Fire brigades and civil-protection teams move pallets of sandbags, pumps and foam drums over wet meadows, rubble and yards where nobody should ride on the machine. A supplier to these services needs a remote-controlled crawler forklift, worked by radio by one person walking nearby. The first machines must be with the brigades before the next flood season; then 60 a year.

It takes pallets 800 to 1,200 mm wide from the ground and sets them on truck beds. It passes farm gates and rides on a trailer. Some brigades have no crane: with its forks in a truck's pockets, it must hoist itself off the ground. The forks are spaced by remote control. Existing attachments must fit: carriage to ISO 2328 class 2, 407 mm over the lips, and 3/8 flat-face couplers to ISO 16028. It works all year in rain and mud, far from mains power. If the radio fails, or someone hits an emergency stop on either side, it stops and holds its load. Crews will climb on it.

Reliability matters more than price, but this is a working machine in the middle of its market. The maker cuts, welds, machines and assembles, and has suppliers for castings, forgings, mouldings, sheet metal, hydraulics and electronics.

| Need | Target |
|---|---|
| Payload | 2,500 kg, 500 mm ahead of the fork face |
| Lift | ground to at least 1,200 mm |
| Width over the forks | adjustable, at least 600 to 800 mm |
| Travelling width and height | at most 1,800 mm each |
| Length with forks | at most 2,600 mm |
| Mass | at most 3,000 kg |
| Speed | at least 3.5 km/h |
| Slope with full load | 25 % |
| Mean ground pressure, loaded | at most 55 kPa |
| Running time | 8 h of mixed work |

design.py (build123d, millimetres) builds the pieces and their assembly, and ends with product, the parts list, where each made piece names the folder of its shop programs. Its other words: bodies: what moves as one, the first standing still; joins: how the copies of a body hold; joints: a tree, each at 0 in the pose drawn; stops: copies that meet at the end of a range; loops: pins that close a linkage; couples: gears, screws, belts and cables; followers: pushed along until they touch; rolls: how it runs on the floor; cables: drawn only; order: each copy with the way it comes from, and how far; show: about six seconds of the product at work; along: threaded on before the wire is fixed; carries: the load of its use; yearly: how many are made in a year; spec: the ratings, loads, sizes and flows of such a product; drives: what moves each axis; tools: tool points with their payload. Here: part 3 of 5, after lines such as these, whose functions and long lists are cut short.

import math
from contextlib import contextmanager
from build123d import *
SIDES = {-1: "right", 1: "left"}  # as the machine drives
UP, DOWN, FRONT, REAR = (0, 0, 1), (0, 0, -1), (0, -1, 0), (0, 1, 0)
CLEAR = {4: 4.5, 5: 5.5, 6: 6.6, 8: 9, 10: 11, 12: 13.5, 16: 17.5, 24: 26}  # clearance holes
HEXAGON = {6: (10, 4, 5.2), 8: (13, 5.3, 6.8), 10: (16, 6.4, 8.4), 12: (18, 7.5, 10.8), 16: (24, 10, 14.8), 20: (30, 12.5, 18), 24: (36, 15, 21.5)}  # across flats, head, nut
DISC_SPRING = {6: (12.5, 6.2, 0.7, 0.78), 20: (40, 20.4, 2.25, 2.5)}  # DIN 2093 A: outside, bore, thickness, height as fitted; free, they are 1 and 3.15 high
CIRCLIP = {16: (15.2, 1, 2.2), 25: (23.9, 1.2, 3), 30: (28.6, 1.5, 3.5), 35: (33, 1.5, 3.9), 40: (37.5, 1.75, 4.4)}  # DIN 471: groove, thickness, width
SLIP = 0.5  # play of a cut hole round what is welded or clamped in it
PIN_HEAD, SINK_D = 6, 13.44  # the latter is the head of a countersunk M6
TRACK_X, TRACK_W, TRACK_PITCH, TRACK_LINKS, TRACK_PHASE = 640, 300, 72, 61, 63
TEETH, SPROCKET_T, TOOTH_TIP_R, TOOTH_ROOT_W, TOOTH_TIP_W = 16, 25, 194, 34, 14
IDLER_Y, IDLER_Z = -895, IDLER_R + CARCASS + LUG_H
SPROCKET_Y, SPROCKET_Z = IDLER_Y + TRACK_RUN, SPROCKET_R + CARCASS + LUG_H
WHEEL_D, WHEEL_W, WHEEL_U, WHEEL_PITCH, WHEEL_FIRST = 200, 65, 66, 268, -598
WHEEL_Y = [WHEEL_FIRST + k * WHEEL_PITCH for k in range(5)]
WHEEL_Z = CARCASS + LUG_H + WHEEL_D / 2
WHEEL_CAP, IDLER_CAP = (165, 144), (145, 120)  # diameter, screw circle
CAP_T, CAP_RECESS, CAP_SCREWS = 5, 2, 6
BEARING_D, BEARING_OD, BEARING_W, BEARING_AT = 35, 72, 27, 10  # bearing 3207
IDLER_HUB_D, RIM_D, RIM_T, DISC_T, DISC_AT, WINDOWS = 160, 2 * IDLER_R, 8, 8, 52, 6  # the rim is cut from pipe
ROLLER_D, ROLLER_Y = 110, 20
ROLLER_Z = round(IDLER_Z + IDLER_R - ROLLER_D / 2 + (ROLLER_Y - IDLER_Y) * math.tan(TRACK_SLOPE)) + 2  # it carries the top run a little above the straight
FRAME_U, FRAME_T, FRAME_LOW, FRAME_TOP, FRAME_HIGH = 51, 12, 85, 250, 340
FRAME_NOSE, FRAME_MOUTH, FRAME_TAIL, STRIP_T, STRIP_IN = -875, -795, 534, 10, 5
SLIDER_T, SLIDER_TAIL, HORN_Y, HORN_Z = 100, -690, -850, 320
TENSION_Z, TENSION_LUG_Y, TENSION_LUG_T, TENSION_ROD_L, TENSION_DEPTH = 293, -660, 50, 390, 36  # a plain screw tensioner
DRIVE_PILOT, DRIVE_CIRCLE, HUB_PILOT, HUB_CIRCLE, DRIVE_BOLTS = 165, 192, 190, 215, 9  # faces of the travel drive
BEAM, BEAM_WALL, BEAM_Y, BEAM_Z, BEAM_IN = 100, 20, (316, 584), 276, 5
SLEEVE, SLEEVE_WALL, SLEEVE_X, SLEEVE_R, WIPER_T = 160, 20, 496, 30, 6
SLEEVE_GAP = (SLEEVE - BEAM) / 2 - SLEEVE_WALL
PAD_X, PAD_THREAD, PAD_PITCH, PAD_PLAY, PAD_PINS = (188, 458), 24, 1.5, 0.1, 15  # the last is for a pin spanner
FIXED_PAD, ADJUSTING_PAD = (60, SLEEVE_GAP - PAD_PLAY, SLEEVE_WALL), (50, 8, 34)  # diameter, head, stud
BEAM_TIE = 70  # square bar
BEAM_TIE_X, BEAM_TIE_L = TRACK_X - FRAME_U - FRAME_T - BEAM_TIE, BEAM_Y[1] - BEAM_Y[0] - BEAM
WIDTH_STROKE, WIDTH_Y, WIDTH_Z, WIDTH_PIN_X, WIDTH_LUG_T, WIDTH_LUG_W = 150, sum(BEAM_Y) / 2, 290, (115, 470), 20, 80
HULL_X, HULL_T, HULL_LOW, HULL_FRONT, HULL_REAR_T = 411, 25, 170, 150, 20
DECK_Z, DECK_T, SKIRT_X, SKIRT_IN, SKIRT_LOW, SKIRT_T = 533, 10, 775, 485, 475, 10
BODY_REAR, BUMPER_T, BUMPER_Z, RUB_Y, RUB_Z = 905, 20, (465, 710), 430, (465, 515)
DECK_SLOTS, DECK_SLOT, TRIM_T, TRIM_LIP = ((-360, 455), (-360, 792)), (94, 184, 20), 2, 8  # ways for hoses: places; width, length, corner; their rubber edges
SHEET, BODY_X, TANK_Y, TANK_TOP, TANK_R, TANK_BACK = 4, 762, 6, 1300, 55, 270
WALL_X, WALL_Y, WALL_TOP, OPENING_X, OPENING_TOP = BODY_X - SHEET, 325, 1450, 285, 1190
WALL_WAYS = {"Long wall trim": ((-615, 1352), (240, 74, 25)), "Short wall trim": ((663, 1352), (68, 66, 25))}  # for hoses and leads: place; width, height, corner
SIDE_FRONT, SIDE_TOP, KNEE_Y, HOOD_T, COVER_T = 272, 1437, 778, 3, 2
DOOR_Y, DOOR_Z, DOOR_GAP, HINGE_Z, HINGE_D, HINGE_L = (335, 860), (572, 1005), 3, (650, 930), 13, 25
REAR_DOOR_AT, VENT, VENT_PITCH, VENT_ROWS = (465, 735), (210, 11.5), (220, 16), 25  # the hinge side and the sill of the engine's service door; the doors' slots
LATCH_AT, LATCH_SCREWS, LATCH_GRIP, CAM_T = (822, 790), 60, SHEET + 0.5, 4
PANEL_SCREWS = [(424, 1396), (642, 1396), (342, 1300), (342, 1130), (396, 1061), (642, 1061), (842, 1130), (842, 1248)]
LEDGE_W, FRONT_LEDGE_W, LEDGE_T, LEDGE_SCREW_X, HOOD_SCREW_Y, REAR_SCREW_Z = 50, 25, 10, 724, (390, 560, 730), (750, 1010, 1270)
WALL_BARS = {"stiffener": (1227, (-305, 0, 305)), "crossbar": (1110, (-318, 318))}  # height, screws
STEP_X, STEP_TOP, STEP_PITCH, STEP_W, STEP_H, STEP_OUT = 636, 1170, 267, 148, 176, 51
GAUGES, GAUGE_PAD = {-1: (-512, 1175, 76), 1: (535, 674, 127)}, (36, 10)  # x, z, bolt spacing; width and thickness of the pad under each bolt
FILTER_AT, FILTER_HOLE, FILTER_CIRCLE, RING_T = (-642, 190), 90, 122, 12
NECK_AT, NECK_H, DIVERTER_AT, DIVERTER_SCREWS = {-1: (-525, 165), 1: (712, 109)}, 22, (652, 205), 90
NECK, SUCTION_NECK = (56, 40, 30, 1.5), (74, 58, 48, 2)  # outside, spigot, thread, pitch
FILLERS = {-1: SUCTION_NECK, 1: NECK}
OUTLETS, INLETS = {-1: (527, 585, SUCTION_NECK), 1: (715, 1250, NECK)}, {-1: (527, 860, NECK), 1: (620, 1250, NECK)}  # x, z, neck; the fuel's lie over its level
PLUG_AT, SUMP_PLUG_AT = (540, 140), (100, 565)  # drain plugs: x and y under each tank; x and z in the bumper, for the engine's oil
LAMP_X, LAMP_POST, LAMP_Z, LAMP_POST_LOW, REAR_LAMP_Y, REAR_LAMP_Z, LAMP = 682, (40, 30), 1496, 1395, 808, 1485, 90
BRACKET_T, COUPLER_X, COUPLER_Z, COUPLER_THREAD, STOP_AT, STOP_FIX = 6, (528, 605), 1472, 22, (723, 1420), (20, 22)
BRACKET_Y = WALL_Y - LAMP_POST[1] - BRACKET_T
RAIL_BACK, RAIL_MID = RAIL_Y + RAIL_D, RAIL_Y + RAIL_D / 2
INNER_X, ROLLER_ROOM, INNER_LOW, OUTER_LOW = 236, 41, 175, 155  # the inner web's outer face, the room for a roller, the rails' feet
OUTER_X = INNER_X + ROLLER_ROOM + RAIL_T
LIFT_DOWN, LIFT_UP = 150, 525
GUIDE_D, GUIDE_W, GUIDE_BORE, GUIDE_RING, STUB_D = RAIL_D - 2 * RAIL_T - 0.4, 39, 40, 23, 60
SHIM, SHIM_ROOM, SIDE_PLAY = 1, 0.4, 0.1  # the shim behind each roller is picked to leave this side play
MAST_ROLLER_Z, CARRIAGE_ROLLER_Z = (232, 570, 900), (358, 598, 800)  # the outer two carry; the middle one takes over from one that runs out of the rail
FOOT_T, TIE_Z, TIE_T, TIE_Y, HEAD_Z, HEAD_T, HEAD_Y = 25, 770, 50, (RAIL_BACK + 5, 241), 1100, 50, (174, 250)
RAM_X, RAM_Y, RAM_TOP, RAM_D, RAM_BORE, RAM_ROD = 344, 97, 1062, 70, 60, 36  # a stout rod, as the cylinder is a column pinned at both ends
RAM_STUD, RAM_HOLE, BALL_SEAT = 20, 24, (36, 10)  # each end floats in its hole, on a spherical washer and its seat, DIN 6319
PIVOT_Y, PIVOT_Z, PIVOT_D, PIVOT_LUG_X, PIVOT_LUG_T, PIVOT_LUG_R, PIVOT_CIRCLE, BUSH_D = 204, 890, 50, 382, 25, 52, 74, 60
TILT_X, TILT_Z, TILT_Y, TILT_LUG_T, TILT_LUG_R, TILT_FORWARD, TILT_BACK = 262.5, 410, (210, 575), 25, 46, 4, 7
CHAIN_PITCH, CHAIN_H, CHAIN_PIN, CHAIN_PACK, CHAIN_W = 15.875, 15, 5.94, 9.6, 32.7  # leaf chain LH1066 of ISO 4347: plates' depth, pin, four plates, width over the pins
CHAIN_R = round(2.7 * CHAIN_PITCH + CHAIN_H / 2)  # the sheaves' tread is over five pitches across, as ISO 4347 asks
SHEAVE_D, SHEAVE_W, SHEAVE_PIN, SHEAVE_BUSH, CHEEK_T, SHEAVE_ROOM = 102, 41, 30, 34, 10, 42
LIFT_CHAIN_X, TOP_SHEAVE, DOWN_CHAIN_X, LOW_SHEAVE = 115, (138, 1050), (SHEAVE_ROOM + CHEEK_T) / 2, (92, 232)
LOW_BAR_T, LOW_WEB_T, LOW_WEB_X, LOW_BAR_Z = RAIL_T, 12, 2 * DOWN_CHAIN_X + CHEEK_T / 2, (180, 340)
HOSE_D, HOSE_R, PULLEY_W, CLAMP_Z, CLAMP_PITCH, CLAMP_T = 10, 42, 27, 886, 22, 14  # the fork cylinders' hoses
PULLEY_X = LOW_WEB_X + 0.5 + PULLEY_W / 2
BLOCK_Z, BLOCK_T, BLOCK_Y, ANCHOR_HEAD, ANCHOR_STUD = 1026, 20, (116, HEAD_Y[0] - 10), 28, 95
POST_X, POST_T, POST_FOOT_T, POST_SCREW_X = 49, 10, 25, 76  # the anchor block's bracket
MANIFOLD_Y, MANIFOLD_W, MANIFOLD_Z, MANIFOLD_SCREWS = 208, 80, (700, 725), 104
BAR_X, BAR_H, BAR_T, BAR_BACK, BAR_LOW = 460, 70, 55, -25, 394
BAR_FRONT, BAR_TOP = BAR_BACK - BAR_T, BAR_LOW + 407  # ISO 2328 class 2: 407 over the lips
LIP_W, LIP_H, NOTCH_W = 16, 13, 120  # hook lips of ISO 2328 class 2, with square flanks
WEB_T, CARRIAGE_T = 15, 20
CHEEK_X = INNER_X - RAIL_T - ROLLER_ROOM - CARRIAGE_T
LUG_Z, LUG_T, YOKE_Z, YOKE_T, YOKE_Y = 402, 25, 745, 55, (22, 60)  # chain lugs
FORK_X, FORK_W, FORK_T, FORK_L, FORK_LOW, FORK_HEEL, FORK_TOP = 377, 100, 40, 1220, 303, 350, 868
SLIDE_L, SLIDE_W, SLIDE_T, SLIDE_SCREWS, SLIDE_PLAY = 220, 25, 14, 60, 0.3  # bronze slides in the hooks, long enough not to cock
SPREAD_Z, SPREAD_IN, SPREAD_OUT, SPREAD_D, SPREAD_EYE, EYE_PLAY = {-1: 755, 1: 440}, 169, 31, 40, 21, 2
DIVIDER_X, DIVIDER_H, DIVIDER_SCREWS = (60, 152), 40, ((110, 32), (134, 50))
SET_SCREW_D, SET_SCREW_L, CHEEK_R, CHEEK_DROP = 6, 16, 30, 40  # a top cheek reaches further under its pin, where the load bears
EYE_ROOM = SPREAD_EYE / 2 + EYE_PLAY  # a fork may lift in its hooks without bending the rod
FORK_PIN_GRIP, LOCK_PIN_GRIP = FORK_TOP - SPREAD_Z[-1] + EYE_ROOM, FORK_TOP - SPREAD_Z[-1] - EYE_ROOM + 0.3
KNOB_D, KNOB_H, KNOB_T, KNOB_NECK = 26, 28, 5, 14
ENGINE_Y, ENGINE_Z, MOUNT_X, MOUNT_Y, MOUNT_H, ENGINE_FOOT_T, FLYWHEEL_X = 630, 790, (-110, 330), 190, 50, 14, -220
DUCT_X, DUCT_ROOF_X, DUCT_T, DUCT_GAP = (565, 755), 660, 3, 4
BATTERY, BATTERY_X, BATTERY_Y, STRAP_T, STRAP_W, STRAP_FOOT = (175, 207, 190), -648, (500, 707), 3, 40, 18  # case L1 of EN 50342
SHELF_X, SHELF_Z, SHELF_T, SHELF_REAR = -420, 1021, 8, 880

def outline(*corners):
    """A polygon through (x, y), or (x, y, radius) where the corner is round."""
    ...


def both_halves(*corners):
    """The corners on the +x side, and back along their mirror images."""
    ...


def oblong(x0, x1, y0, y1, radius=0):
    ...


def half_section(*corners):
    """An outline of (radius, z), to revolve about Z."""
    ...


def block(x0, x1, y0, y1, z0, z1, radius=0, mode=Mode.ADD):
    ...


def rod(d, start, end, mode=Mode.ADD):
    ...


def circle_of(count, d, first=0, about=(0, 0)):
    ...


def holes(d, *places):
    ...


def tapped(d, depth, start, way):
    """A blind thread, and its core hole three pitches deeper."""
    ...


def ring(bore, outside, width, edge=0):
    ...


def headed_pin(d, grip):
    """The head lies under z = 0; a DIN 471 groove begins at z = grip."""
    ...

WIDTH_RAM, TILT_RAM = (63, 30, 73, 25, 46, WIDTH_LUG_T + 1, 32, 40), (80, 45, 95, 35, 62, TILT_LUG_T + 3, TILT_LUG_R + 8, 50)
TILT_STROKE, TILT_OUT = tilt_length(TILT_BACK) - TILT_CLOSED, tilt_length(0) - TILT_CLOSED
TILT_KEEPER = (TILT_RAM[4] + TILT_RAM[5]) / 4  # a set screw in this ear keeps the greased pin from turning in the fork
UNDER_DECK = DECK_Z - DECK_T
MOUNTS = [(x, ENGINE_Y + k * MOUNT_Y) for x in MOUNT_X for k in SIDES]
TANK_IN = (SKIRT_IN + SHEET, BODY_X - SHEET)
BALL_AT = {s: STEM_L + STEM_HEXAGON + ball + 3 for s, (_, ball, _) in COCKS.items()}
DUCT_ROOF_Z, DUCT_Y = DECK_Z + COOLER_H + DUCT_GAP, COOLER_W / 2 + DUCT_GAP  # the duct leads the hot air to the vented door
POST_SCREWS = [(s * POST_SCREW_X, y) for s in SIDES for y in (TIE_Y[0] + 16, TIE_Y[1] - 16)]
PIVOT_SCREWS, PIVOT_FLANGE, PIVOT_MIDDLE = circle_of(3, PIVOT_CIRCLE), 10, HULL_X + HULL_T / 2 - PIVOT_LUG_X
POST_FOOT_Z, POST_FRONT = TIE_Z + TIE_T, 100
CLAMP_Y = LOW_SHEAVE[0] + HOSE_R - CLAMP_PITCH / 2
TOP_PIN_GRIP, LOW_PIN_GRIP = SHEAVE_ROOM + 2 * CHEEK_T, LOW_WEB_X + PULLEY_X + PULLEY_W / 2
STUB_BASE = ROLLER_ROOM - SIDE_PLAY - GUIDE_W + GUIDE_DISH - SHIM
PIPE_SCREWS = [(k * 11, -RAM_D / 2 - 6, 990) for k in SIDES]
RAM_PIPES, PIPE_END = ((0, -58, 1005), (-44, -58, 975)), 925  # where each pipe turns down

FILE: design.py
def lift_pipes(s):
    face = -RAM_D / 2 - 6
    with BuildPart() as pipes:
        block(-16, 16, face - 6, face, 962, 1016, 2)
        for x, y, z in RAM_PIPES:
            with BuildLine() as line:
                FilletPolyline((0, face, z), (-s * x, y, z), (-s * x, y, PIPE_END), radius=10)
            with BuildSketch(Plane(line.line @ 0, z_dir=line.line % 0)):
                Circle(6)
            sweep(path=line.line)
            rod(19, (-s * x, y, PIPE_END + 18), (-s * x, y, PIPE_END))
        block(-30, 30, face, 0, 900, 1030, mode=Mode.SUBTRACT)
        for x, y, z in PIPE_SCREWS:
            rod(CLEAR[5], (x, y, z), (x, y - 6, z), Mode.SUBTRACT)
    return pipes.part


def make_crosshead_spacer():
    return ring(RAM_STUD + 0.4, 32, HEAD_Z - BALL_SEAT[1] - RAM_TOP, 0.5)


# Chains, in the machine's y and z: the pin at each end, and the sheave between
LIFT_CHAIN = ((TOP_SHEAVE[0] - CHAIN_R, LUG_Z + LUG_T + 27 + ANCHOR_HEAD), TOP_SHEAVE, (TOP_SHEAVE[0] + CHAIN_R, TIE_Z + TIE_T + ANCHOR_HEAD))
DOWN_CHAIN = ((LOW_SHEAVE[0] - CHAIN_R, YOKE_Z - 12 - ANCHOR_HEAD), LOW_SHEAVE, (LOW_SHEAVE[0] + CHAIN_R, BLOCK_Z - 21 - ANCHOR_HEAD))


def make_chain_anchor():
    """The chain's pin is the X axis, and the stud points down. Four fingers lace into the chain's three inner packs."""
    half, r = 2 * CHAIN_PACK, CHAIN_H / 2
    with BuildPart() as anchor:
        extrude(Plane.YZ * outline(*both_halves((10, -ANCHOR_HEAD), (10, -12), (r, 0), (r, r, r - 1))), half, both=True)
        for k in (-1, 0, 1):
            block((k - 0.26) * CHAIN_PACK, (k + 0.26) * CHAIN_PACK, -10, 10, -r - 1.5, r, mode=Mode.SUBTRACT)
        rod(CHAIN_PIN, (-half, 0, 0), (half, 0, 0))
        rod(16, (0, 0, -ANCHOR_HEAD), (0, 0, -ANCHOR_HEAD - ANCHOR_STUD))
    return anchor.part


# ---------------------------------------------------------------- carriage and forks
def fork_bar(notched):
    """X along the bar; the lip stands on top, at the front."""
    with BuildPart() as bar:
        block(-BAR_X, BAR_X, 0, BAR_T, -BAR_H, 0)
        block(-BAR_X, BAR_X, LIP_W, BAR_T, -LIP_H, 0, mode=Mode.SUBTRACT)
        if notched:
            block(-NOTCH_W / 2, NOTCH_W / 2, 0, BAR_T, -LIP_H, 0, mode=Mode.SUBTRACT)
    return bar.part


def make_upper_fork_bar():
    return fork_bar(False)


def make_lower_fork_bar():
    return fork_bar(True)


def make_carriage_web():
    low, high = BAR_LOW + BAR_H, BAR_TOP - BAR_H
    with BuildPart() as web:
        extrude(outline((136, low), (258, low), (258, 589, 10), (306, 615, 10), (410, 615, 10), (410, high), (136, high)), WEB_T)
    return web.part


SIDE_EDGES = (BAR_TOP - 2, BAR_LOW + 3)


def make_carriage_side():
    back, low = RAIL_BACK - LOW_BAR_T - 4, CARRIAGE_ROLLER_Z[0] - 40
    with BuildPart() as plate:
        extrude(outline((BAR_BACK, SIDE_EDGES[1]), (22, SIDE_EDGES[1], 8), (42, low, 15), (back, low, 25), (back, 850, 15), (42, 850, 10), (22, SIDE_EDGES[0], 8), (BAR_BACK, SIDE_EDGES[0])), CARRIAGE_T)
        holes(SPREAD_D + SLIP, *[(0, z) for z in SPREAD_Z.values()])
        for z, edge in zip(SPREAD_Z.values(), SIDE_EDGES):  # set screws of the fork cylinders
            rod(SET_SCREW_D, (0, z, CARRIAGE_T / 2), (0, edge, CARRIAGE_T / 2), Mode.SUBTRACT)
    return plate.part


def make_chain_lug():
    y = LIFT_CHAIN[0][0]
    with BuildPart() as lug:
        extrude(outline((CHEEK_X, y - 32), (CHEEK_X, y + 32), (LIFT_CHAIN_X - 20, y + 22, 14), (LIFT_CHAIN_X - 20, y - 22, 14)), LUG_T)
        holes(CLEAR[16], (LIFT_CHAIN_X, y))
    return lug.part


def make_chain_yoke():
    with BuildPart() as yoke:
        extrude(oblong(-CHEEK_X, CHEEK_X, *YOKE_Y), YOKE_T)
        holes(CLEAR[16], *[(s * DOWN_CHAIN_X, DOWN_CHAIN[0][0]) for s in SIDES])
        for x, y in DIVIDER_SCREWS:
            tapped(6, 14, (x, y, 0), UP)
    return yoke.part


def make_flow_divider():  # it gives both fork cylinders the same oil, and locks each
    with BuildPart() as divider:
        block(*DIVIDER_X, *YOKE_Y, -DIVIDER_H, 0, 3)
        holes(CLEAR[6], *DIVIDER_SCREWS)
    return divider.part


FORK_FACE = BAR_FRONT - FORK_T
HOOK_LOW = SPREAD_Z[1] + EYE_ROOM - FORK_PIN_GRIP
SLIDE_Y = BAR_FRONT + LIP_W + SLIDE_PLAY + SLIDE_W / 2
HOOK_Z = {1: BAR_TOP - LIP_H + SLIDE_T, -1: BAR_LOW + LIP_H - SLIDE_T - SLIDE_PLAY}  # where the upper and the lower slide are screwed on
NIPPLE_Z = {k: z + k * 28 for k, z in HOOK_Z.items()}


def make_fork():
    tip, half, toe = FORK_FACE - FORK_L, FORK_W / 2, (SLIDE_Y + SLIDE_W / 2, BAR_BACK - 0.5)
    with BuildPart() as fork:
        extrude(Plane.YZ * outline((tip, FORK_LOW), (BAR_FRONT, FORK_LOW, 18), (BAR_FRONT, FORK_TOP), (FORK_FACE, FORK_TOP, 4), (FORK_FACE, FORK_HEEL, 22), (tip, FORK_LOW + 8)), half, both=True)
        extrude(outline(*both_halves((half - 26, tip, 15), (half, tip + 130, 200), (half, 0))), FORK_TOP, mode=Mode.INTERSECT)
        for k, back, eye in ((1, FORK_TOP, SPREAD_Z[-1] + EYE_ROOM), (-1, HOOK_LOW, SPREAD_Z[1] - EYE_ROOM)):
            z, end = HOOK_Z[k], HOOK_Z[k] - k * (SLIDE_T - 2)
            extrude(Plane.YZ * outline((BAR_FRONT, back), (BAR_FRONT, z), (toe[0], z), (toe[0], end), (toe[1], end), (toe[1], z), (16, z), (16, back, 3)), half, both=True)  # the hook; its toe backs the slide
            rod(30, (0, 0, z), (0, 0, eye))  # boss for the positioner's pin
            for i in SIDES:
                tapped(6, 10, (i * SLIDE_SCREWS / 2, SLIDE_Y, z), (0, 0, k))
            tapped(6, 8, (half, SLIDE_Y, NIPPLE_Z[k]), (-1, 0, 0))  # grease goes from here through the slide
            rod(5, (half, SLIDE_Y, NIPPLE_Z[k]), (-3, SLIDE_Y, NIPPLE_Z[k]), Mode.SUBTRACT)
            rod(4, (0, SLIDE_Y, z), (0, SLIDE_Y, NIPPLE_Z[k]), Mode.SUBTRACT)
        holes(16.1, (0, 0))
        holes(22, (0, tip + 130))
    return fork.part


def make_fork_slide():  # it lies in the bar's rebate, and reaches inward from the hook; the running face is on top
    with BuildPart() as slide:
        block(FORK_W / 2 - SLIDE_L, FORK_W / 2, -SLIDE_W / 2, SLIDE_W / 2, 0, SLIDE_T)
        Hole(2)
        with Locations(*[(k * SLIDE_SCREWS / 2, 0, SLIDE_T) for k in SIDES]):
            CounterSinkHole(CLEAR[6] / 2, SINK_D / 2 + 2, counter_sink_angle=90)
    return slide.part


SPREAD_CLIP, SPREAD_END, SPREAD_PISTON, SPREAD_FLOOR = CHEEK_X + CARRIAGE_T + 0.4, CHEEK_X + CARRIAGE_T + 6, 30, -120


def make_fork_cylinder_barrel():  # two circlips hold it in the carriage's sides
    r, seat, (groove, thick, _) = SPREAD_D / 2, SPREAD_CLIP, CIRCLIP[SPREAD_D]
    gland = SPREAD_FLOOR + SPREAD_PISTON + SPREAD_IN + SPREAD_OUT
    end = [(r, seat), (groove / 2, seat), (groove / 2, seat + thick + 0.1), (r, seat + thick + 0.1), (r, SPREAD_END - 0.5), (r - 0.5, SPREAD_END)]
    with BuildPart() as barrel:
        revolve(half_section((0, -SPREAD_END), *[(x, -z) for x, z in end[::-1]], *end, (10.05, SPREAD_END), (10.05, gland), (16, gland), (16, SPREAD_FLOOR), (0, SPREAD_FLOOR)), Axis.Z)
    return barrel.part

def make_fork_cylinder_rod():
    tail = SPREAD_FLOOR + SPREAD_IN
    with BuildPart() as plunger:
        revolve(half_section((0, tail), (15.95, tail), (15.95, tail + SPREAD_PISTON), (10, tail + SPREAD_PISTON), (10, FORK_X - 10), (0, FORK_X - 10)), Axis.Z)
        rod(31, (0, -SPREAD_EYE / 2, FORK_X), (0, SPREAD_EYE / 2, FORK_X))
        rod(16.1, (0, -SPREAD_EYE, FORK_X), (0, SPREAD_EYE, FORK_X), Mode.SUBTRACT)
    return plunger.part


def make_fork_pin():
    return headed_pin(16, FORK_PIN_GRIP)


def make_fork_pin_spring():
    return ring(16.4, 22, EYE_PLAY)


def knob_pin(grip):
    with BuildPart() as pin:
        add(headed_pin(16, grip))
        rod(KNOB_NECK, (0, 0, -PIN_HEAD), (0, 0, -KNOB_H))
        revolve(half_section((0, -KNOB_H), (KNOB_D / 2 - 1, -KNOB_H), (KNOB_D / 2, 1 - KNOB_H), (KNOB_D / 2, KNOB_T - KNOB_H), (0, KNOB_T - KNOB_H)), Axis.Z)
        rod(KNOB_D, (0, 0, 0), (0, 0, -PIN_HEAD))
    return pin.part


def make_fork_top_pin():
    return knob_pin(FORK_PIN_GRIP)


def make_fork_lock_pin():
    return knob_pin(LOCK_PIN_GRIP)


# ---------------------------------------------------------------- places, bodies and the order of assembly
AT, BODIES, JOINS, JOINTS, STEPS = {}, {"body": []}, [], [], [[]]
COUPLES, FOLLOWERS, LOOPS, STOPS, DRIVES = [], [], [], [], []


def across(x):
    return (x, 0, 0)


def back(y):
    return (0, y, 0)


def up(z):
    return (0, 0, z)


def at(x, y, z, way=UP, x_dir=None):
    """The place of a piece whose own Z points that way."""
    return Plane((x, y, z), x_dir=x_dir or (REAR if way[0] else across(1)), z_dir=way).location


def beside(s, near, thickness):
    """The place of a plate drawn in y and z, on side s."""
    return Plane.YZ.offset(near if s > 0 else -near - thickness).location


def facing(y, thickness, s=1):
    """The place of a plate drawn in x and z, turned over for side -1."""
    return at(0, y + thickness, 0, FRONT) if s > 0 else at(0, y, 0, REAR, across(-1))


def lying(z, thickness=0, s=1):
    return at(0, 0, z) if s > 0 else at(0, 0, z + thickness, DOWN, across(-1))


def place(piece, body, *places):
    """Gives the piece its next copies, and returns their names."""
    first = len(AT.setdefault(piece, []))
    AT[piece] += places
    names = [f"{piece}-{first + k + 1}" for k in range(len(places))]
    BODIES.setdefault(body, []).extend(names)
    return names


def put(names, *moves, **words):
    """A step of the assembly; the moves lead from its place outward."""
    way = {"from": tuple(Vector(moves[0]).normalized()), "travel": Vector(moves[0]).length} if len(moves) == 1 else {"path": moves} if moves else {}
    STEPS[-1].append({"put": list(names), **way, **words})


def join(kind, names, others):
    JOINS.extend([name, other, kind] for name in names for other in others)


def fit(piece, body, places, *moves, weld=(), press=()):
    names = place(piece, body, *(places if isinstance(places, list) else [places]))
    put(names, *moves)
    join("weld", names, weld)
    join("press", names, press)
    return names


@contextmanager
def group(name, *moves):
    """What is built aside, and then brought in by these moves."""
    STEPS.append([])
    yield
    steps = STEPS.pop()
    STEPS[-1].append({"group": name, "steps": steps})
    put(["@" + name], *moves)


def joint(name, kind, on, moves, point, axis, **words):
    JOINTS.append({"name": name, "type": kind, "on": on, "moves": moves, "at": point, "axis": axis, **words})


def drive(name, by, rated, peak, speed):
    """A travel drive has a spring brake. A cylinder's "brake" is its holding valve."""
    DRIVES.append({"joint": name, "by": by, "rated": rated, "peak": peak, "speed": speed, "brake": True})


def weld_neck(neck, spot, way, plate):
    fit("Tank neck" if neck == NECK else "Suction neck", "body", at(*spot, way), tuple(Vector(way) * 60), weld=plate)


def weld_tank(s, deck):
    fluid = "Oil" if s < 0 else "Fuel"
    with group(f"{SIDES[s]} tank", up(1000)):
        shell = fit(f"{fluid} tank shell", "body", beside(s, TANK_IN[0], TANK_IN[1] - TANK_IN[0]))
        weld_neck(FILLERS[s], (*NECK_AT[s], TANK_TOP), UP, shell)
        if s < 0:
            fit("Filter ring", "body", at(*FILTER_AT, TANK_TOP), up(60), weld=shell)
        else:
            fit("Valve pad", "body", at(*DIVERTER_AT, TANK_TOP), up(60), weld=shell)
        x, z, spacing = GAUGES[s]
        fit("Gauge pad", "body", [at(x, TANK_Y, z + k * spacing / 2, FRONT) for k in SIDES], back(-60), weld=shell)
        fit("Mounting pad", "body", [step_place(s, k) for k in range(3)], back(-60), weld=shell)
        sides = [fit("Tank side", "body", beside(s, x, SHEET), across(k * s * 60), weld=shell)[0] for k, x in ((-1, SKIRT_IN), (1, TANK_IN[1]))]
        floor = fit("Tank floor", "body", lying(DECK_Z, SHEET, s), up(-60), weld=shell + sides)
        weld_neck(NECK, (s * PLUG_AT[0], PLUG_AT[1], DECK_Z), DOWN, floor)
        rear = fit(f"{fluid} tank back", "body", facing(TANK_BACK - SHEET, SHEET, s), back(60), weld=shell + sides + floor)
        for x, z, neck in (OUTLETS[s], INLETS[s]):
            weld_neck(neck, (s * x, TANK_BACK, z), REAR, rear)
    join("weld", sides + rear, deck)


def step_place(s, k):
    return at(s * STEP_X, TANK_Y, STEP_TOP - k * STEP_PITCH, FRONT)


# Each door is placed as on a side; the rear one is the left one, turned a quarter round
DOORS = {"right": (-1, Pos()), "left": (1, Pos()), "rear": (1, Pos(REAR_DOOR_AT[0] + DOOR_Y[0], BODY_REAR - WALL_X, REAR_DOOR_AT[1] - DOOR_Z[0]) * Rot(0, 0, 90))}
HINGE_X, HINGE_Y = BODY_X + math.sqrt(HINGE_D ** 2 - DOOR_GAP ** 2) / 2, DOOR_Y[0] + DOOR_GAP / 2  # the barrels lie in the gap


def turned(frame, way):
    return tuple((frame * Pos(way)).position - frame.position)


def hang_door(name, wall):
    (s, frame), body, sockets = DOORS[name], f"{name} door", []
    with group(body, turned(frame, across(s * 200))):
        leaf = fit("Door" if s < 0 else "Vented door", body, frame * beside(s, WALL_X, SHEET))
        for z in HINGE_Z:
            pin, socket = place("Hinge pin half", "body", frame * at(s * HINGE_X, HINGE_Y, z - HINGE_L)), place("Hinge socket half", body, frame * at(s * HINGE_X, HINGE_Y, z))
            put(pin + socket, turned(frame, across(s * 60)))
            join("weld", socket, leaf)
            join("weld", pin, wall)
            sockets += socket
    return leaf, sockets


def finish_door(name, leaf, sockets, stop, *inside):
    """Two nested disc springs press each hinge with 1,300 N, so that the door stays where it is put, with 4 N m."""
    (s, frame), door_body, body = DOORS[name], f"{name} door", f"{name} latch"
    _, _, thick, height = DISC_SPRING[6]
    tops, away = [frame * at(s * HINGE_X, HINGE_Y, z + HINGE_L) for z in HINGE_Z], turned(frame, across(s * 100))
    discs = [fit("Disc spring 12.5", "body", [top * Pos(0, 0, k * thick) for top in tops], up(20), away) for k in range(2)]
    fit("Screw M6x60", "body", [top * Pos(0, 0, thick + height) for top in tops], up(70), away)
    fit("Lock nut M6", "body", [top * at(0, 0, -2 * HINGE_L, DOWN) for top in tops], up(-20), away)
    seat = frame * at(s * BODY_X, *LATCH_AT, across(s))
    housing, handle = place("Latch housing", door_body, seat), place("Latch handle", body, seat)
    put(housing + handle, away)
    fit("Button screw M4x8, thread lock", door_body, [seat * Pos(0, k * LATCH_SCREWS / 2, 4) for k in SIDES], away)
    fit("Latch cam", body, seat, *inside)
    fit("Screw M5x12, thread lock", body, seat * at(0, 0, -LATCH_GRIP - CAM_T, DOWN), *inside)
    joint(body, "hinge", door_body, body, tuple(seat.position), turned(frame, across(-1)), range=(0, 90), holds_by=housing + handle)
    joint(door_body, "hinge", "body", door_body, tuple(tops[0].position), up(-s), range=(0, 178), after={body: 90}, holds_by=discs[0][:1] + sockets[:1])
    STOPS.append({"joint": door_body, "at": 0, "between": leaf + stop})


def fit_pads(s, sleeves):
    """The load presses the front beam up at the mouth and down at its inner end, and the rear beam the other way; the outer sides guide the pair."""
    for k, y, sleeve in zip(SIDES, BEAM_Y, sleeves):
        for end, x in zip(SIDES, PAD_X):
            for way, fixed in ((up(-k * end), True), (up(k * end), False), (back(k), k < 0)):
                wall = at(s * x, y, BEAM_Z, way, across(1)) * Pos(0, 0, SLEEVE / 2)
                _, head, stud = FIXED_PAD if fixed else ADJUSTING_PAD
                seat = wall * at(0, 0, PAD_PLAY + head - SLEEVE_GAP - SLEEVE_WALL, DOWN)
                with group(f"pad {len(AT.get('Grease nipple', [])) + 1}", tuple(Vector(way) * -55), across(s * 400)):
                    fit("Wear pad" if fixed else "Adjusting pad", "body", seat)
                    fit("Grease nipple", "body", seat * at(0, 0, -stud, DOWN), tuple(Vector(way) * 20))
                if not fixed:
                    fit("Thin nut M24x1.5", "body", wall * Rot(0, 0, 30), tuple(Vector(way) * 28), across(s * 100) if end > 0 else across(-s * 100))
        join("glue", fit("Beam wiper", "body", at(s * (SLEEVE_X - WIPER_T), y, BEAM_Z, across(s)), across(s * 100)), [sleeve])


def weld_body():
    deck = fit("Deck", "body", lying(UNDER_DECK))
    hull = fit("Hull side", "body", [beside(s, HULL_X, HULL_T) for s in SIDES], up(-400), weld=deck)
    sleeves = fit("Sleeve", "body", [at(-k * SLEEVE_X, y, BEAM_Z, across(k), back(k)) for k, y in zip(SIDES, BEAM_Y)], across(1300), weld=hull)
    fit("Width anchor", "body", lying(WIDTH_Z - WIDTH_LUG_T / 2), up(-200), weld=sleeves)
    anchors = fit("Tilt anchor", "body", [beside(s, TILT_X - TILT_LUG_T / 2, TILT_LUG_T) for s in SIDES], back(450), weld=deck + sleeves[1:])
    fit("Hull rear plate", "body", facing(BODY_REAR - HULL_REAR_T, HULL_REAR_T), back(100), weld=deck + hull)
    for s in SIDES:
        skirt = fit("Side skirt", "body", beside(s, SKIRT_X - SKIRT_T, SKIRT_T), across(s * 100), weld=deck)
        fit("Rubbing strip", "body", beside(s, SKIRT_X, SKIRT_T), across(s * 100), weld=skirt)
        inner = fit("Inner skirt", "body", beside(s, SKIRT_IN, SKIRT_T), back(-200), weld=deck)
        fit("Front skirt", "body", facing(0, SKIRT_T, s), back(-100), weld=deck + skirt + inner)
    towers = fit("Tower", "body", [beside(s, HULL_X, HULL_T) for s in SIDES], up(900), weld=deck)
    bosses = {}
    for s, tower in zip(SIDES, towers):
        bosses[s] = fit("Pivot boss", "body", at(s * HULL_X, PIVOT_Y, PIVOT_Z, across(s)), across(s * 100), weld=[tower])
        fit("Tower cover", "body", beside(s, HULL_X + HULL_T, SKIRT_IN - HULL_X - HULL_T), up(900), weld=deck + [tower])
        weld_tank(s, deck)
    fit("Battery kerb", "body", [Pos(BATTERY_X + k * (BATTERY[0] / 2 + 6.5), 0, DECK_Z) for k in SIDES], up(900), weld=deck)
    cross = fit("Cross wall", "body", facing(WALL_Y, SHEET), up(1000), weld=deck + towers)
    duct, doors, ledges = fit("Duct side", "body", [facing(y, DUCT_T) for y in (ENGINE_Y - DUCT_Y - DUCT_T, ENGINE_Y + DUCT_Y)], up(1000), weld=deck), {}, []
    fit("Duct roof", "body", lying(DUCT_ROOF_Z), up(400), weld=duct)
    for s, side in SIDES.items():
        with group(f"{side} wall", across(s * 100)):
            wall = fit("Side wall", "body", beside(s, WALL_X, SHEET))
            fit("Weld nut M8", "body", [at(s * WALL_X, y, z, across(-s)) for y, z in PANEL_SCREWS], across(-s * 50), weld=wall)
        join("weld", wall, deck + cross)
        stop = fit("Door stop", "body", beside(s, WALL_X - SHEET, SHEET), across(-s * 200), up(900), weld=wall)
        fit("Rear post", "body", facing(BODY_REAR - LEDGE_T, LEDGE_T, s), back(100), weld=wall + deck + duct[1:] * (s > 0))
        if s < 0:
            leg = fit("Shelf leg", "body", facing(SHELF_REAR - SHELF_T, SHELF_T), back(100), weld=deck)
            fit("Shelf", "body", lying(SHELF_Z - SHELF_T), across(20), up(500), weld=wall + cross + leg)
        ledges += fit("Hood ledge", "body", lying(SIDE_TOP - LEDGE_T, LEDGE_T, s), up(100), weld=wall + cross)
        post = fit("Front lamp post", "body", at(s * LAMP_X, WALL_Y - LAMP_POST[1] / 2, LAMP_Z), up(200), weld=cross)
        fit("Top bracket", "body", facing(BRACKET_Y, BRACKET_T, s), up(200), weld=post + wall)
        doors[s] = *hang_door(side, wall), stop
    fit("Front ledge", "body", lying(SIDE_TOP - LEDGE_T), up(100), weld=cross + ledges)
    bumper = fit("Bumper", "body", facing(BODY_REAR, BUMPER_T), back(100), weld=deck)
    weld_neck(NECK, (SUMP_PLUG_AT[0], BODY_REAR, SUMP_PLUG_AT[1]), FRONT, bumper)
    for (s, side), anchor in zip(SIDES.items(), anchors):
        fit_tilt_bearing(s, TILT_Y[1], [anchor], "body", f"{side} tilt barrel")
        fit("Pivot bush", "body", at(s * HULL_X, PIVOT_Y, PIVOT_Z, across(s)), across(-s * 100), back(-300), press=bosses[s])
        finish_door(side, *doors[s], across(-s * 60), back(-100), across(-s * 400), up(900))
        fit_pads(s, sleeves)
    join("glue", fit("Deck trim", "body", [at(*spot, DECK_Z) for spot in DECK_SLOTS], up(1000)), deck)
    for piece, ((x, z), _) in WALL_WAYS.items():
        join("glue", fit(piece, "body", at(x, WALL_Y + SHEET, z, REAR), back(300)), cross)
    for piece, (z, screws) in zip(("Wall stiffener", "Wall crossbar"), WALL_BARS.values()):
        fit(piece, "body", at(0, WALL_Y + SHEET, z, REAR), back(100), up(500))
        fit("Button screw M8x16, thread lock", "body", [at(x, WALL_Y, z, FRONT) for x in screws], back(-400))


def fit_wheel(side, name, axle, w, idler, spaced):
    """One wheel on the end of a dead axle that points toward w."""
    frame, body, out = f"{side} track frame", f"{side} {name}", at(*axle, across(w))
    cap, away = IDLER_CAP if idler else WHEEL_CAP, across(w * 150)
    seat, face = WHEEL_U + BEARING_AT, WHEEL_U + WHEEL_W - CAP_RECESS
    if spaced:
        fit("Idler spacer" if idler else "Wheel spacer", frame, out * Pos(0, 0, SLIDER_T / 2 if idler else FRAME_U + FRAME_T), away)
    with group(body, away):
        wheel = tread = fit("Idler hub" if idler else "Road wheel", body, out * Pos(0, 0, WHEEL_U))
        if idler:
            disc = fit("Idler disc", body, out * Pos(0, 0, WHEEL_U + DISC_AT), away, weld=wheel)
            tread = fit("Idler rim", body, out * Pos(0, 0, WHEEL_U), away, weld=disc)
        outer, inner = place("Wheel bearing outer ring", body, out * Pos(0, 0, seat)), place("Wheel bearing inner ring", frame, out * Pos(0, 0, seat))
        put(outer + inner, away)
        join("press", outer, wheel)
        fit("Bore circlip", body, out * Pos(0, 0, seat + BEARING_W), away)
        fit("Wheel seal", body, out * Pos(0, 0, WHEEL_U + 1), across(-w * 50), press=wheel)
    fit("Shaft nut", frame, out * Pos(0, 0, seat + BEARING_W), away)
    fit("Idler cap" if idler else "Wheel cap", body, out * Pos(0, 0, face), away)
    fit("Button screw M6x12, thread lock", body, [out * Pos(x, y, face + CAP_T) for x, y in circle_of(CAP_SCREWS, cap[1])], away)
    joint(body, "hinge", frame, body, axle, across(1))
    return tread


def build_track_unit(s):
    side, x, out, inward = SIDES[s], s * TRACK_X, across(s * 300), across(-s * 800)
    frame, middle = f"{side} track frame", Pos(x, 0, 0)
    inner = fit("Frame inner plate", frame, beside(s, TRACK_X - FRAME_U - FRAME_T, FRAME_T))
    bottom = fit("Frame bottom strip", frame, middle * lying(FRAME_LOW + STRIP_IN), out, weld=inner)
    top, rear = (fit(piece, frame, middle * lying(FRAME_TOP - STRIP_IN - STRIP_T), out, weld=inner) for piece in ("Frame top strip", "Frame rear strip"))
    end = fit("Frame end plate", frame, middle * facing(FRAME_TAIL - STRIP_T, STRIP_T), out, weld=inner + bottom)
    outer = fit("Frame outer plate", frame, beside(s, TRACK_X + FRAME_U, FRAME_T), out, weld=bottom + top + rear + end)
    beams = fit("Front slide beam", frame, at(s * BEAM_IN, BEAM_Y[0], BEAM_Z, across(s)), inward, weld=inner + outer)
    beams += fit("Rear slide beam", frame, at(s * BEAM_IN, BEAM_Y[1], BEAM_Z, across(s)), inward, weld=inner)
    tie = fit("Beam tie", frame, at(s * (BEAM_TIE_X + BEAM_TIE / 2), BEAM_Y[0] + BEAM / 2, BEAM_Z + (BEAM - BEAM_TIE) / 2, REAR), up(200), weld=inner + beams)
    fit("Width lug", frame, lying(WIDTH_Z - WIDTH_LUG_T / 2, WIDTH_LUG_T, s), up(200), weld=tie)
    fit("Drive rib", frame, lying(BEAM_Z + BEAM / 2, FRAME_T, s), up(200), weld=inner + beams[1:])
    fit("Drive rib", frame, lying(FRAME_LOW + STRIP_IN, FRAME_T, s), up(-200), weld=inner)
    fit("Tension lug", frame, middle * facing(TENSION_LUG_Y, TENSION_LUG_T), up(200), weld=top)
    with group(f"{side} slider", back(-500)):
        fit("Idler slider", frame, beside(s, TRACK_X - SLIDER_T / 2, SLIDER_T))
        fit("Tension rod", frame, at(x, HORN_Y - TENSION_DEPTH, TENSION_Z, FRONT), back(300))
        fit("Nut M24", frame, at(x, TENSION_LUG_Y, TENSION_Z, FRONT), back(250))
    fit("Nut M24", frame, at(x, TENSION_LUG_Y + TENSION_LUG_T, TENSION_Z, REAR), back(160), up(200))
    axles = [(x, IDLER_Y, IDLER_Z)] + [(x, y, WHEEL_Z) for y in WHEEL_Y]
    body, axle = f"{side} sprocket", (x, SPROCKET_Y, SPROCKET_Z)
    fixed, turning = at(*axle, across(s), back(s)), at(*axle, across(s))
    motor, hub = place("Travel drive motor", frame, fixed), place("Travel drive hub", body, turning)
    put(motor + hub, across(s * 400))
    fit("Screw M12x30, thread lock", frame, [fixed * at(a, b, -FRAME_U - FRAME_T, DOWN) for a, b in circle_of(DRIVE_BOLTS, DRIVE_CIRCLE, 90)], inward)
    sprocket = fit("Sprocket", body, Pos(0, SPROCKET_Y, SPROCKET_Z) * beside(s, TRACK_X - SPROCKET_T / 2, SPROCKET_T), out)
    fit("Screw M12x40, thread lock", body, [turning * Pos(a, b, SPROCKET_T / 2) for a, b in circle_of(DRIVE_BOLTS, HUB_CIRCLE)], out)
    joint(f"{side} track", "hinge", frame, body, axle, across(1))
    drive(f"{side} track", motor + hub, 3000, 3500, 360)  # torque at 210 and 250 bar with the full 22 cm3; top speed at 11 cm3 and 30 l/min
    fit("Wheel spacer", frame, at(*axles[0], across(s)) * Pos(0, 0, SLIDER_T / 2), out)
    fit("Wheel axle", frame, [at(*axle, across(s)) for axle in axles], out)
    wheels = {}
    for k, axle in enumerate(axles):
        for w, hand in ((-s, "inner"), (s, "outer")):
            name = f"{hand} road wheel {k}" if k else f"{hand} idler"
            wheels[f"{side} {name}"] = fit_wheel(side, name, axle, w, k == 0, w != s)
    roller, seat = f"{side} upper roller", at(s * (TRACK_X + FRAME_U + FRAME_T), ROLLER_Y, ROLLER_Z, across(s))
    shaft, wheels[roller] = place("Upper roller shaft", frame, seat), place("Upper roller shell", roller, seat)
    put(shaft + wheels[roller], out)
    fit("Lock nut M16", frame, at(s * (TRACK_X + FRAME_U), ROLLER_Y, ROLLER_Z, across(-s)), across(-s * 40), up(200))
    joint(roller, "hinge", frame, roller, (x, ROLLER_Y, ROLLER_Z), across(1))
    return sprocket, wheels


def pinned(piece, clip, body, seat, grip, pin_moves, clip_moves, greased=False):
    """A headed pin and its circlip."""
    pin = fit(piece, body, seat, *pin_moves)
    if greased:
        fit("Grease nipple", body, seat * at(0, 0, -PIN_HEAD, DOWN), *pin_moves)
    join("snap", fit(f"Circlip {clip}", body, seat * Pos(0, 0, grip), *clip_moves), pin)


def fit_running_gear():
    for s, side in SIDES.items():
        frame, ram = f"{side} track frame", at(s * WIDTH_PIN_X[0], WIDTH_Y, WIDTH_Z, back(-s), across(s))
        parts = place("Width cylinder barrel", "body", ram) + place("Width cylinder rod", frame, ram)
        put(parts, across(s * 700))
        top, grip = WIDTH_Z + WIDTH_RAM[4] / 2, WIDTH_RAM[4] + 0.3
        pinned("Width pin", 25, "body", at(s * WIDTH_PIN_X[0], WIDTH_Y, top, DOWN), grip, (up(125), back(-600)), (up(-200),))
        with group(f"{side} track unit", across(s * 900)):
            sprocket, wheels = build_track_unit(s)
        pinned("Width pin", 25, frame, at(s * WIDTH_PIN_X[1], WIDTH_Y, top, DOWN), grip, (up(105), across(s * 400)), (up(-300),))
        track = place("Track", frame, Pos(s * TRACK_X, 0, 0) * Plane.YZ.location)
        put(track, in_place="wound")  # it is endless, and is levered over sprocket and idler with the slider run back
        COUPLES.extend({"follows": name, "drive": f"{side} track", "between": wheel + sprocket, "belt": track[0]} for name, wheel in wheels.items())
        joint(f"{side} width", "slide", "body", frame, (s * WIDTH_PIN_X[1], WIDTH_Y, WIDTH_Z), across(s), range=(0, WIDTH_STROKE))
        drive(f"{side} width", parts, 43000, 56000, 30)  # pull and push at 180 bar; with a load, the width is changed while rolling; one valve section works both sides, which are listed apart


def fit_rollers(body, x, heights, others):
    stubs = [fit("Roller stub", body, [at(s * x, RAIL_MID, z, across(s)) for z in heights], across(s * 200), weld=[other]) for s, other in zip(SIDES, others)]
    for (s, side), row in zip(SIDES.items(), stubs):
        for z, level, stub in zip(heights, ("lower", "middle", "upper"), row):
            name, seat = f"{body} {side} {level} roller", at(s * (x + STUB_BASE + SHIM), RAIL_MID, z, across(s))
            fit("Roller shim", body, seat * Pos(0, 0, -SHIM), across(s * 300))
            put(place("Mast roller inner ring", body, seat) + place("Mast roller", name, seat), across(s * 300))
            join("snap", fit("Circlip 40", body, seat * Pos(0, 0, GUIDE_RING + SHIM_ROOM), across(s * 300)), [stub])
            joint(name, "hinge", body, name, tuple(seat.position), across(1))


def fit_tilt_bearing(s, y, lug, body, pin_body):
    seat = at(s * TILT_X, y, TILT_Z, across(s))
    outer = place("Tilt bearing outer ring", body, seat)
    put(outer + place("Tilt bearing inner ring", pin_body, seat), across(-s * 100))
    join("press", outer, lug)


def fit_ball_seats(body, z, way):
    """Where both lift cylinders push on a plate's face."""
    for s in SIDES:
        seat = at(s * RAM_X, RAM_Y, z, way)
        put(place("Ball seat", body, seat) + place("Ball washer", body, seat), up(150))


def fit_ram_nuts(body, z, way):
    """A disc spring under each nut keeps the ball seat shut, and lets the cylinder swivel."""
    for piece, rise in (("Disc spring 40", 0), ("Nut M20, thread lock", DISC_SPRING[RAM_STUD][3])):
        fit(piece, body, [at(s * RAM_X, RAM_Y, z + way * rise, up(way)) for s in SIDES], up(way * 60))


def fit_sheave(name, x, centre, *moves):
    seat = at(x, *centre, across(1))
    with group(name, *moves):
        sheave = fit("Chain sheave", name, seat)
        fit("Sheave bush", name, seat * Pos(0, 0, -15), across(60), press=sheave)
    joint(name, "hinge", "inner mast", name, (x, *centre), across(1))
    return sheave


def build_carriage():
    body = "carriage"
    upper = fit("Upper fork bar", body, Pos(0, BAR_FRONT, BAR_TOP))
    webs = [fit("Carriage web", body, facing(BAR_BACK - WEB_T, WEB_T, s), up(-400), weld=upper)[0] for s in SIDES]
    lower = fit("Lower fork bar", body, at(0, BAR_FRONT, BAR_LOW, DOWN, across(-1)), up(-100), weld=webs)
    sides = [fit("Carriage side", body, beside(s, CHEEK_X, CARRIAGE_T), back(200), weld=upper + lower + [web])[0] for s, web in zip(SIDES, webs)]
    for s, plate in zip(SIDES, sides):
        fit("Chain lug", body, lying(LUG_Z, LUG_T, s), back(200), weld=[plate])
    fit("Chain yoke", body, lying(YOKE_Z), back(200), weld=sides)
    fit("Flow divider", body, lying(YOKE_Z), up(-60), back(200))
    fit("Screw M6x50, thread lock", body, [at(x, y, YOKE_Z - DIVIDER_H, DOWN) for x, y in DIVIDER_SCREWS], up(-80), back(200))
    fit_rollers(body, CHEEK_X + CARRIAGE_T, CARRIAGE_ROLLER_Z, sides)
    for s, side in SIDES.items():
        fork, ram = f"{side} fork", at(0, 0, SPREAD_Z[s], across(s), back(s))
        parts = place("Fork cylinder barrel", body, ram) + place("Fork cylinder rod", fork, ram)
        put(parts, across(-s * 900))
        for k in SIDES:
            join("snap", fit("Circlip 40", body, at(k * SPREAD_CLIP, 0, SPREAD_Z[s], across(k), up(k)), across(k * 320)), parts[:1])
        fit("Set screw", body, [at(k * (CHEEK_X + CARRIAGE_T / 2), 0, SPREAD_Z[s] - s * (SPREAD_D / 2 + SET_SCREW_L), up(-s)) for k in SIDES], up(-s * 60))
        joint(f"{side} spread", "slide", body, fork, (s * FORK_X, 0, SPREAD_Z[s]), across(s), range=(-SPREAD_IN, SPREAD_OUT))
        drive(f"{side} spread", parts, 8800, 14000, 50)  # pull and push at 180 bar; the flow divider keeps the forks in step, but they are listed apart
    for s, side in SIDES.items():
        fork = f"{side} fork"
        with group(fork, across(s * 300)):
            fit("Fork", fork, Pos(s * FORK_X, 0, 0))
            for k, z in HOOK_Z.items():
                seat = at(s * FORK_X, SLIDE_Y, z, up(-k), across(s))
                fit("Fork slide", fork, seat, up(-k * 60))
                fit("Slide screw, thread lock", fork, [seat * Pos(i * SLIDE_SCREWS / 2, 0, SLIDE_T - 2) for i in SIDES], up(-k * 60))
                fit("Grease nipple", fork, at(s * FORK_X + FORK_W / 2, SLIDE_Y, NIPPLE_Z[k], across(1)), across(30))
        start = at(s * FORK_X, 0, FORK_TOP, DOWN) if s < 0 else at(s * FORK_X, 0, HOOK_LOW)
        pin, behind = fit("Fork top pin" if s < 0 else "Fork pin", fork, start, up(-s * 150)), (up(s * 20), back(200))
        fit("Fork pin spring", fork, start * Pos(0, 0, FORK_PIN_GRIP - EYE_PLAY), *behind)
        join("snap", fit("Circlip 16", fork, start * Pos(0, 0, FORK_PIN_GRIP), *behind), pin)
        if s > 0:
            pinned("Fork lock pin", 16, fork, at(FORK_X, 0, FORK_TOP, DOWN), LOCK_PIN_GRIP, (up(150),), (up(-20), back(200)))


def build_inner_mast():
    body = "inner mast"
    head = fit("Crosshead", body, lying(HEAD_Z))
    rails = fit("Mast rail", body, [at(s * INNER_X, RAIL_MID, INNER_LOW, UP, back(s)) for s in SIDES], back(-200), weld=head)
    bars = [fit("Lower crossbar", body, facing(RAIL_BACK - LOW_BAR_T, LOW_BAR_T, s), back(200), weld=[rail])[0] for s, rail in zip(SIDES, rails)]
    web = fit("Lower web", body, facing(RAIL_BACK - LOW_WEB_T, LOW_WEB_T), back(200), weld=bars)
    upper_x, lower_x = [s * LIFT_CHAIN_X + k * (SHEAVE_ROOM + CHEEK_T) / 2 for s in SIDES for k in SIDES], [2 * k * DOWN_CHAIN_X for k in (-1, 0, 1)]
    fit("Sheave cheek", body, [beside(1, x - CHEEK_T / 2, CHEEK_T) for x in upper_x], back(-250), weld=head)
    cheeks = fit("Lower cheek", body, [beside(1, x - CHEEK_T / 2, CHEEK_T) for x in lower_x], back(-200), weld=web)
    for cheek, bar in zip(cheeks[::2], bars):
        join("weld", [cheek], [bar])
    fit_rollers(body, INNER_X, MAST_ROLLER_Z, rails)
    for s, side in SIDES.items():
        fit_sheave(f"{side} top sheave", s * LIFT_CHAIN_X, TOP_SHEAVE, back(-200))
        pinned("Top sheave pin", SHEAVE_PIN, body, at(s * (LIFT_CHAIN_X - TOP_PIN_GRIP / 2), *TOP_SHEAVE, across(s)), TOP_PIN_GRIP + 0.5, (across(-s * 80), back(-200)), (across(s * 15), back(-200)))
    with group("carriage", up(-700), back(-400)):
        build_carriage()
    for s, side in SIDES.items():
        fit_sheave(f"{side} lower sheave", s * DOWN_CHAIN_X, LOW_SHEAVE, back(-200))
    fit("Hose pulley", "hose pulley", at(PULLEY_X, *LOW_SHEAVE, across(1)), back(-200))
    joint("hose pulley", "hinge", body, "hose pulley", (PULLEY_X, *LOW_SHEAVE), across(1))
    pinned("Lower sheave pin", SHEAVE_PIN, body, at(-LOW_WEB_X, *LOW_SHEAVE, across(1)), LOW_PIN_GRIP + 0.5, (across(-152), up(-150)), (across(15), back(-200)))
    for places, (y, z) in ((upper_x, TOP_SHEAVE), (lower_x, LOW_SHEAVE)):
        fit("Set screw", body, [at(x, y, z - SHEAVE_PIN / 2 - SET_SCREW_L, DOWN) for x in places], up(-40), back(-200))


def fit_anchor(body, x, pin, way, near, far, clear):
    """A chain anchor whose stud points up (1) or down (-1) through a plate with these two faces. A full nut takes the pull, and a thin one locks it."""
    with group(f"anchor {len(AT.get('Chain anchor', [])) + 1}", up(-way * 100), clear):
        fit("Chain anchor", body, at(x, *pin, up(-way)))
        if abs(near - pin[1]) > ANCHOR_HEAD:
            fit("Thin nut M16", body, at(x, pin[0], near, up(-way)), up(way * 110))
    for piece, z in (("Nut M16", far), ("Thin nut M16", far + way * HEXAGON[16][2])):
        fit(piece, body, at(x, pin[0], z, up(way)), up(way * 58), back(-300) if body == "carriage" else clear)

def build_mast():
    body = "outer mast"
    foot = fit("Mast foot", body, lying(OUTER_LOW - FOOT_T))
    rails = fit("Mast rail", body, [at(s * OUTER_X, RAIL_MID, OUTER_LOW, UP, back(s)) for s in SIDES], back(-200), weld=foot)
    tie = fit("Mast tie", body, lying(TIE_Z), back(200), weld=rails)
    for (s, side), rail in zip(SIDES.items(), rails):
        fit("Pivot lug", body, beside(s, PIVOT_LUG_X, PIVOT_LUG_T), across(s * 100), weld=tie)
        lug = fit("Tilt lug", body, beside(s, TILT_X - TILT_LUG_T / 2, TILT_LUG_T), back(200), weld=[rail])
        fit("Lifting eye", body, beside(s, OUTER_X, CHEEK_T), up(200), weld=[rail])
        fit_tilt_bearing(s, TILT_Y[0], lug, body, f"{side} tilt rod")
    fit("Hose manifold", body, at(0, MANIFOLD_Y, TIE_Z), back(100))
    fit("Screw M8x25, thread lock", body, [at(s * MANIFOLD_SCREWS / 2, MANIFOLD_Y, TIE_Z - 10, DOWN) for s in SIDES], up(-40), back(100))
    fit_ball_seats(body, OUTER_LOW, UP)
    for s, side in SIDES.items():
        ram = Pos(s * RAM_X, RAM_Y, 0)
        parts = place("Lift cylinder barrel", "inner mast", ram) + place("Lift cylinder rod", body, ram)
        put(parts, up(1100))
        fit(f"{side.capitalize()} lift pipes", "inner mast", ram, back(-100))
        fit("Screw M5x12, thread lock", "inner mast", [ram * at(x, y - 6, z, FRONT) for x, y, z in PIPE_SCREWS], back(-100))
        fit("Crosshead spacer", "inner mast", ram * Pos(0, 0, RAM_TOP), up(200))
    fit_ram_nuts(body, OUTER_LOW - FOOT_T, -1)
    fit_ball_seats("inner mast", HEAD_Z, DOWN)
    with group("inner mast", up(1100)):
        build_inner_mast()
    fit_ram_nuts("inner mast", HEAD_Z + HEAD_T, 1)
    with group("anchor bracket", back(300)):
        base = fit("Anchor foot", body, lying(POST_FOOT_Z))
        posts = fit("Anchor post", body, [beside(s, POST_X, POST_T) for s in SIDES], up(100), weld=base)
        fit("Anchor block", body, lying(BLOCK_Z), up(100), weld=posts)
        clamp = at(POST_X + POST_T, CLAMP_Y, CLAMP_Z, across(1))
        fit("Hose clamp", body, clamp, across(50))
        fit("Button screw M6x25, thread lock", body, clamp * Pos(0, 0, CLAMP_T), across(50))
    fit("Screw M12x70, thread lock", body, [at(x, y, TIE_Z, DOWN) for x, y in POST_SCREWS], up(-100), back(200))
    for s in SIDES:
        fit_anchor("carriage", s * LIFT_CHAIN_X, LIFT_CHAIN[0], -1, LUG_Z + LUG_T, LUG_Z, back(300))
        fit_anchor(body, s * LIFT_CHAIN_X, LIFT_CHAIN[2], -1, TIE_Z + TIE_T, TIE_Z, back(300))
        fit_anchor("carriage", s * DOWN_CHAIN_X, DOWN_CHAIN[0], 1, YOKE_Z, YOKE_Z + YOKE_T, back(-300))
        fit_anchor(body, s * DOWN_CHAIN_X, DOWN_CHAIN[2], 1, BLOCK_Z, BLOCK_Z + BLOCK_T, back(-300))
    joint("lift", "slide", body, "inner mast", (0, RAIL_MID, HEAD_Z), UP, range=(-LIFT_DOWN, LIFT_UP))
    joint("carriage", "slide", "inner mast", "carriage", (0, RAIL_MID, BAR_TOP), UP, range=(-LIFT_DOWN, LIFT_UP))
    drive("lift", parts, 70000, 70000, 75)  # both cylinders at 126 bar, which is also the overload limit; "by" names one of them
    COUPLES.append({"follows": "carriage", "drive": "lift", "ratio": 1, "cable": True})  # by the leaf chains, which stand among the cables


def hang_mast():
    grip, keeper = TILT_RAM[4] + 0.3, TILT_Z + TILT_RAM[3] / 2 - 0.025 + SET_SCREW_L
    for s, side in SIDES.items():
        barrel, stem, x = f"{side} tilt barrel", f"{side} tilt rod", s * TILT_X
        ram = at(x, TILT_Y[1], TILT_Z, UP, FRONT)
        parts = place("Tilt cylinder barrel", barrel, ram) + place("Tilt cylinder rod", stem, ram * Pos(TILT_OUT, 0, 0))
        put(parts, back(-700))
        pinned("Tilt pin", 35, barrel, at(x - s * TILT_RAM[4] / 2, TILT_Y[1], TILT_Z, across(s)), grip, (across(-s * 100), back(-700)), (across(s * 25), back(-700)), greased=True)
        fit("Set screw", barrel, at(x + TILT_KEEPER, TILT_Y[1], keeper), up(40), back(-700))
        joint(barrel, "hinge", "body", barrel, (x, TILT_Y[1], TILT_Z), across(1), range=(-3, 3))
        joint(stem, "slide", barrel, stem, (x, TILT_Y[0], TILT_Z), FRONT, range=(-TILT_OUT, TILT_STROKE - TILT_OUT))
        LOOPS.append({"between": [stem, "outer mast"], "at": (x, TILT_Y[0], TILT_Z), "axis": across(1)})
    with group("mast", back(-1500)):
        build_mast()
    for s, side in SIDES.items():
        seat, away = at(s * PIVOT_LUG_X, PIVOT_Y, PIVOT_Z, across(s)), (across(-s * 62), back(40), across(-s * 125), back(260), up(700))
        fit("Pivot pin", "outer mast", seat, *away)
        fit("Screw M10x30, thread lock", "outer mast", [seat * at(x, y, -PIVOT_FLANGE, DOWN) for x, y in PIVOT_SCREWS], *away)
        fit("Grease nipple", "outer mast", seat * at(0, 0, -PIVOT_FLANGE, DOWN), *away)
        pinned("Tilt pin", 35, f"{side} tilt rod", at(s * (TILT_X - TILT_RAM[4] / 2), TILT_Y[0], TILT_Z, across(s)), grip, (across(-s * 90), back(85), up(1100)), (across(s * 25), back(85), up(1100)), greased=True)
        fit("Set screw", f"{side} tilt rod", at(s * TILT_X + TILT_KEEPER, TILT_Y[0], keeper), up(40), back(100), up(1100))
    joint("tilt", "hinge", "body", "outer mast", (0, PIVOT_Y, PIVOT_Z), across(-1), range=(-TILT_FORWARD, TILT_BACK))
    drive("tilt", parts, 59000, 86000, 3)  # both cylinders, pull and push at 180 bar; "by" names one of them


def fit_under_deck():
    """What goes in while the bay and the hull are still empty."""
    for s, cock, fitting in ((-1, "Suction cock", "Drain fitting"), (1, "Fuel cock", "Return fitting")):
        outlet, inlet = (at(s * x, TANK_BACK + NECK_H, z, REAR) for x, z, _ in (OUTLETS[s], INLETS[s]))
        name, away = cock.lower(), (back(100), across(-s * 300), up(1000))
        parts = place(cock, "body", outlet) + place(f"{cock} lever", name, outlet)
        put(parts, *away)
        joint(name, "hinge", "body", name, tuple((outlet * Pos(0, 0, BALL_AT[s])).position), up(s), range=(0, 90), holds_by=parts)
        fit(fitting, "body", inlet, back(120), *away[1:])
    fit("Drain plug", "body", [at(s * PLUG_AT[0], PLUG_AT[1], DECK_Z - NECK_H, DOWN) for s in SIDES], up(-100))
    fit("Drain plug", "body", at(SUMP_PLUG_AT[0], BODY_REAR + SHEET, SUMP_PLUG_AT[1], REAR), back(100))
    fit("Engine mount", "body", [at(x, y, DECK_Z) for x, y in MOUNTS], up(1000))
    fit("Lock nut M12", "body", [at(x, y, UNDER_DECK, DOWN) for x, y in MOUNTS], up(-45), back(-1000))
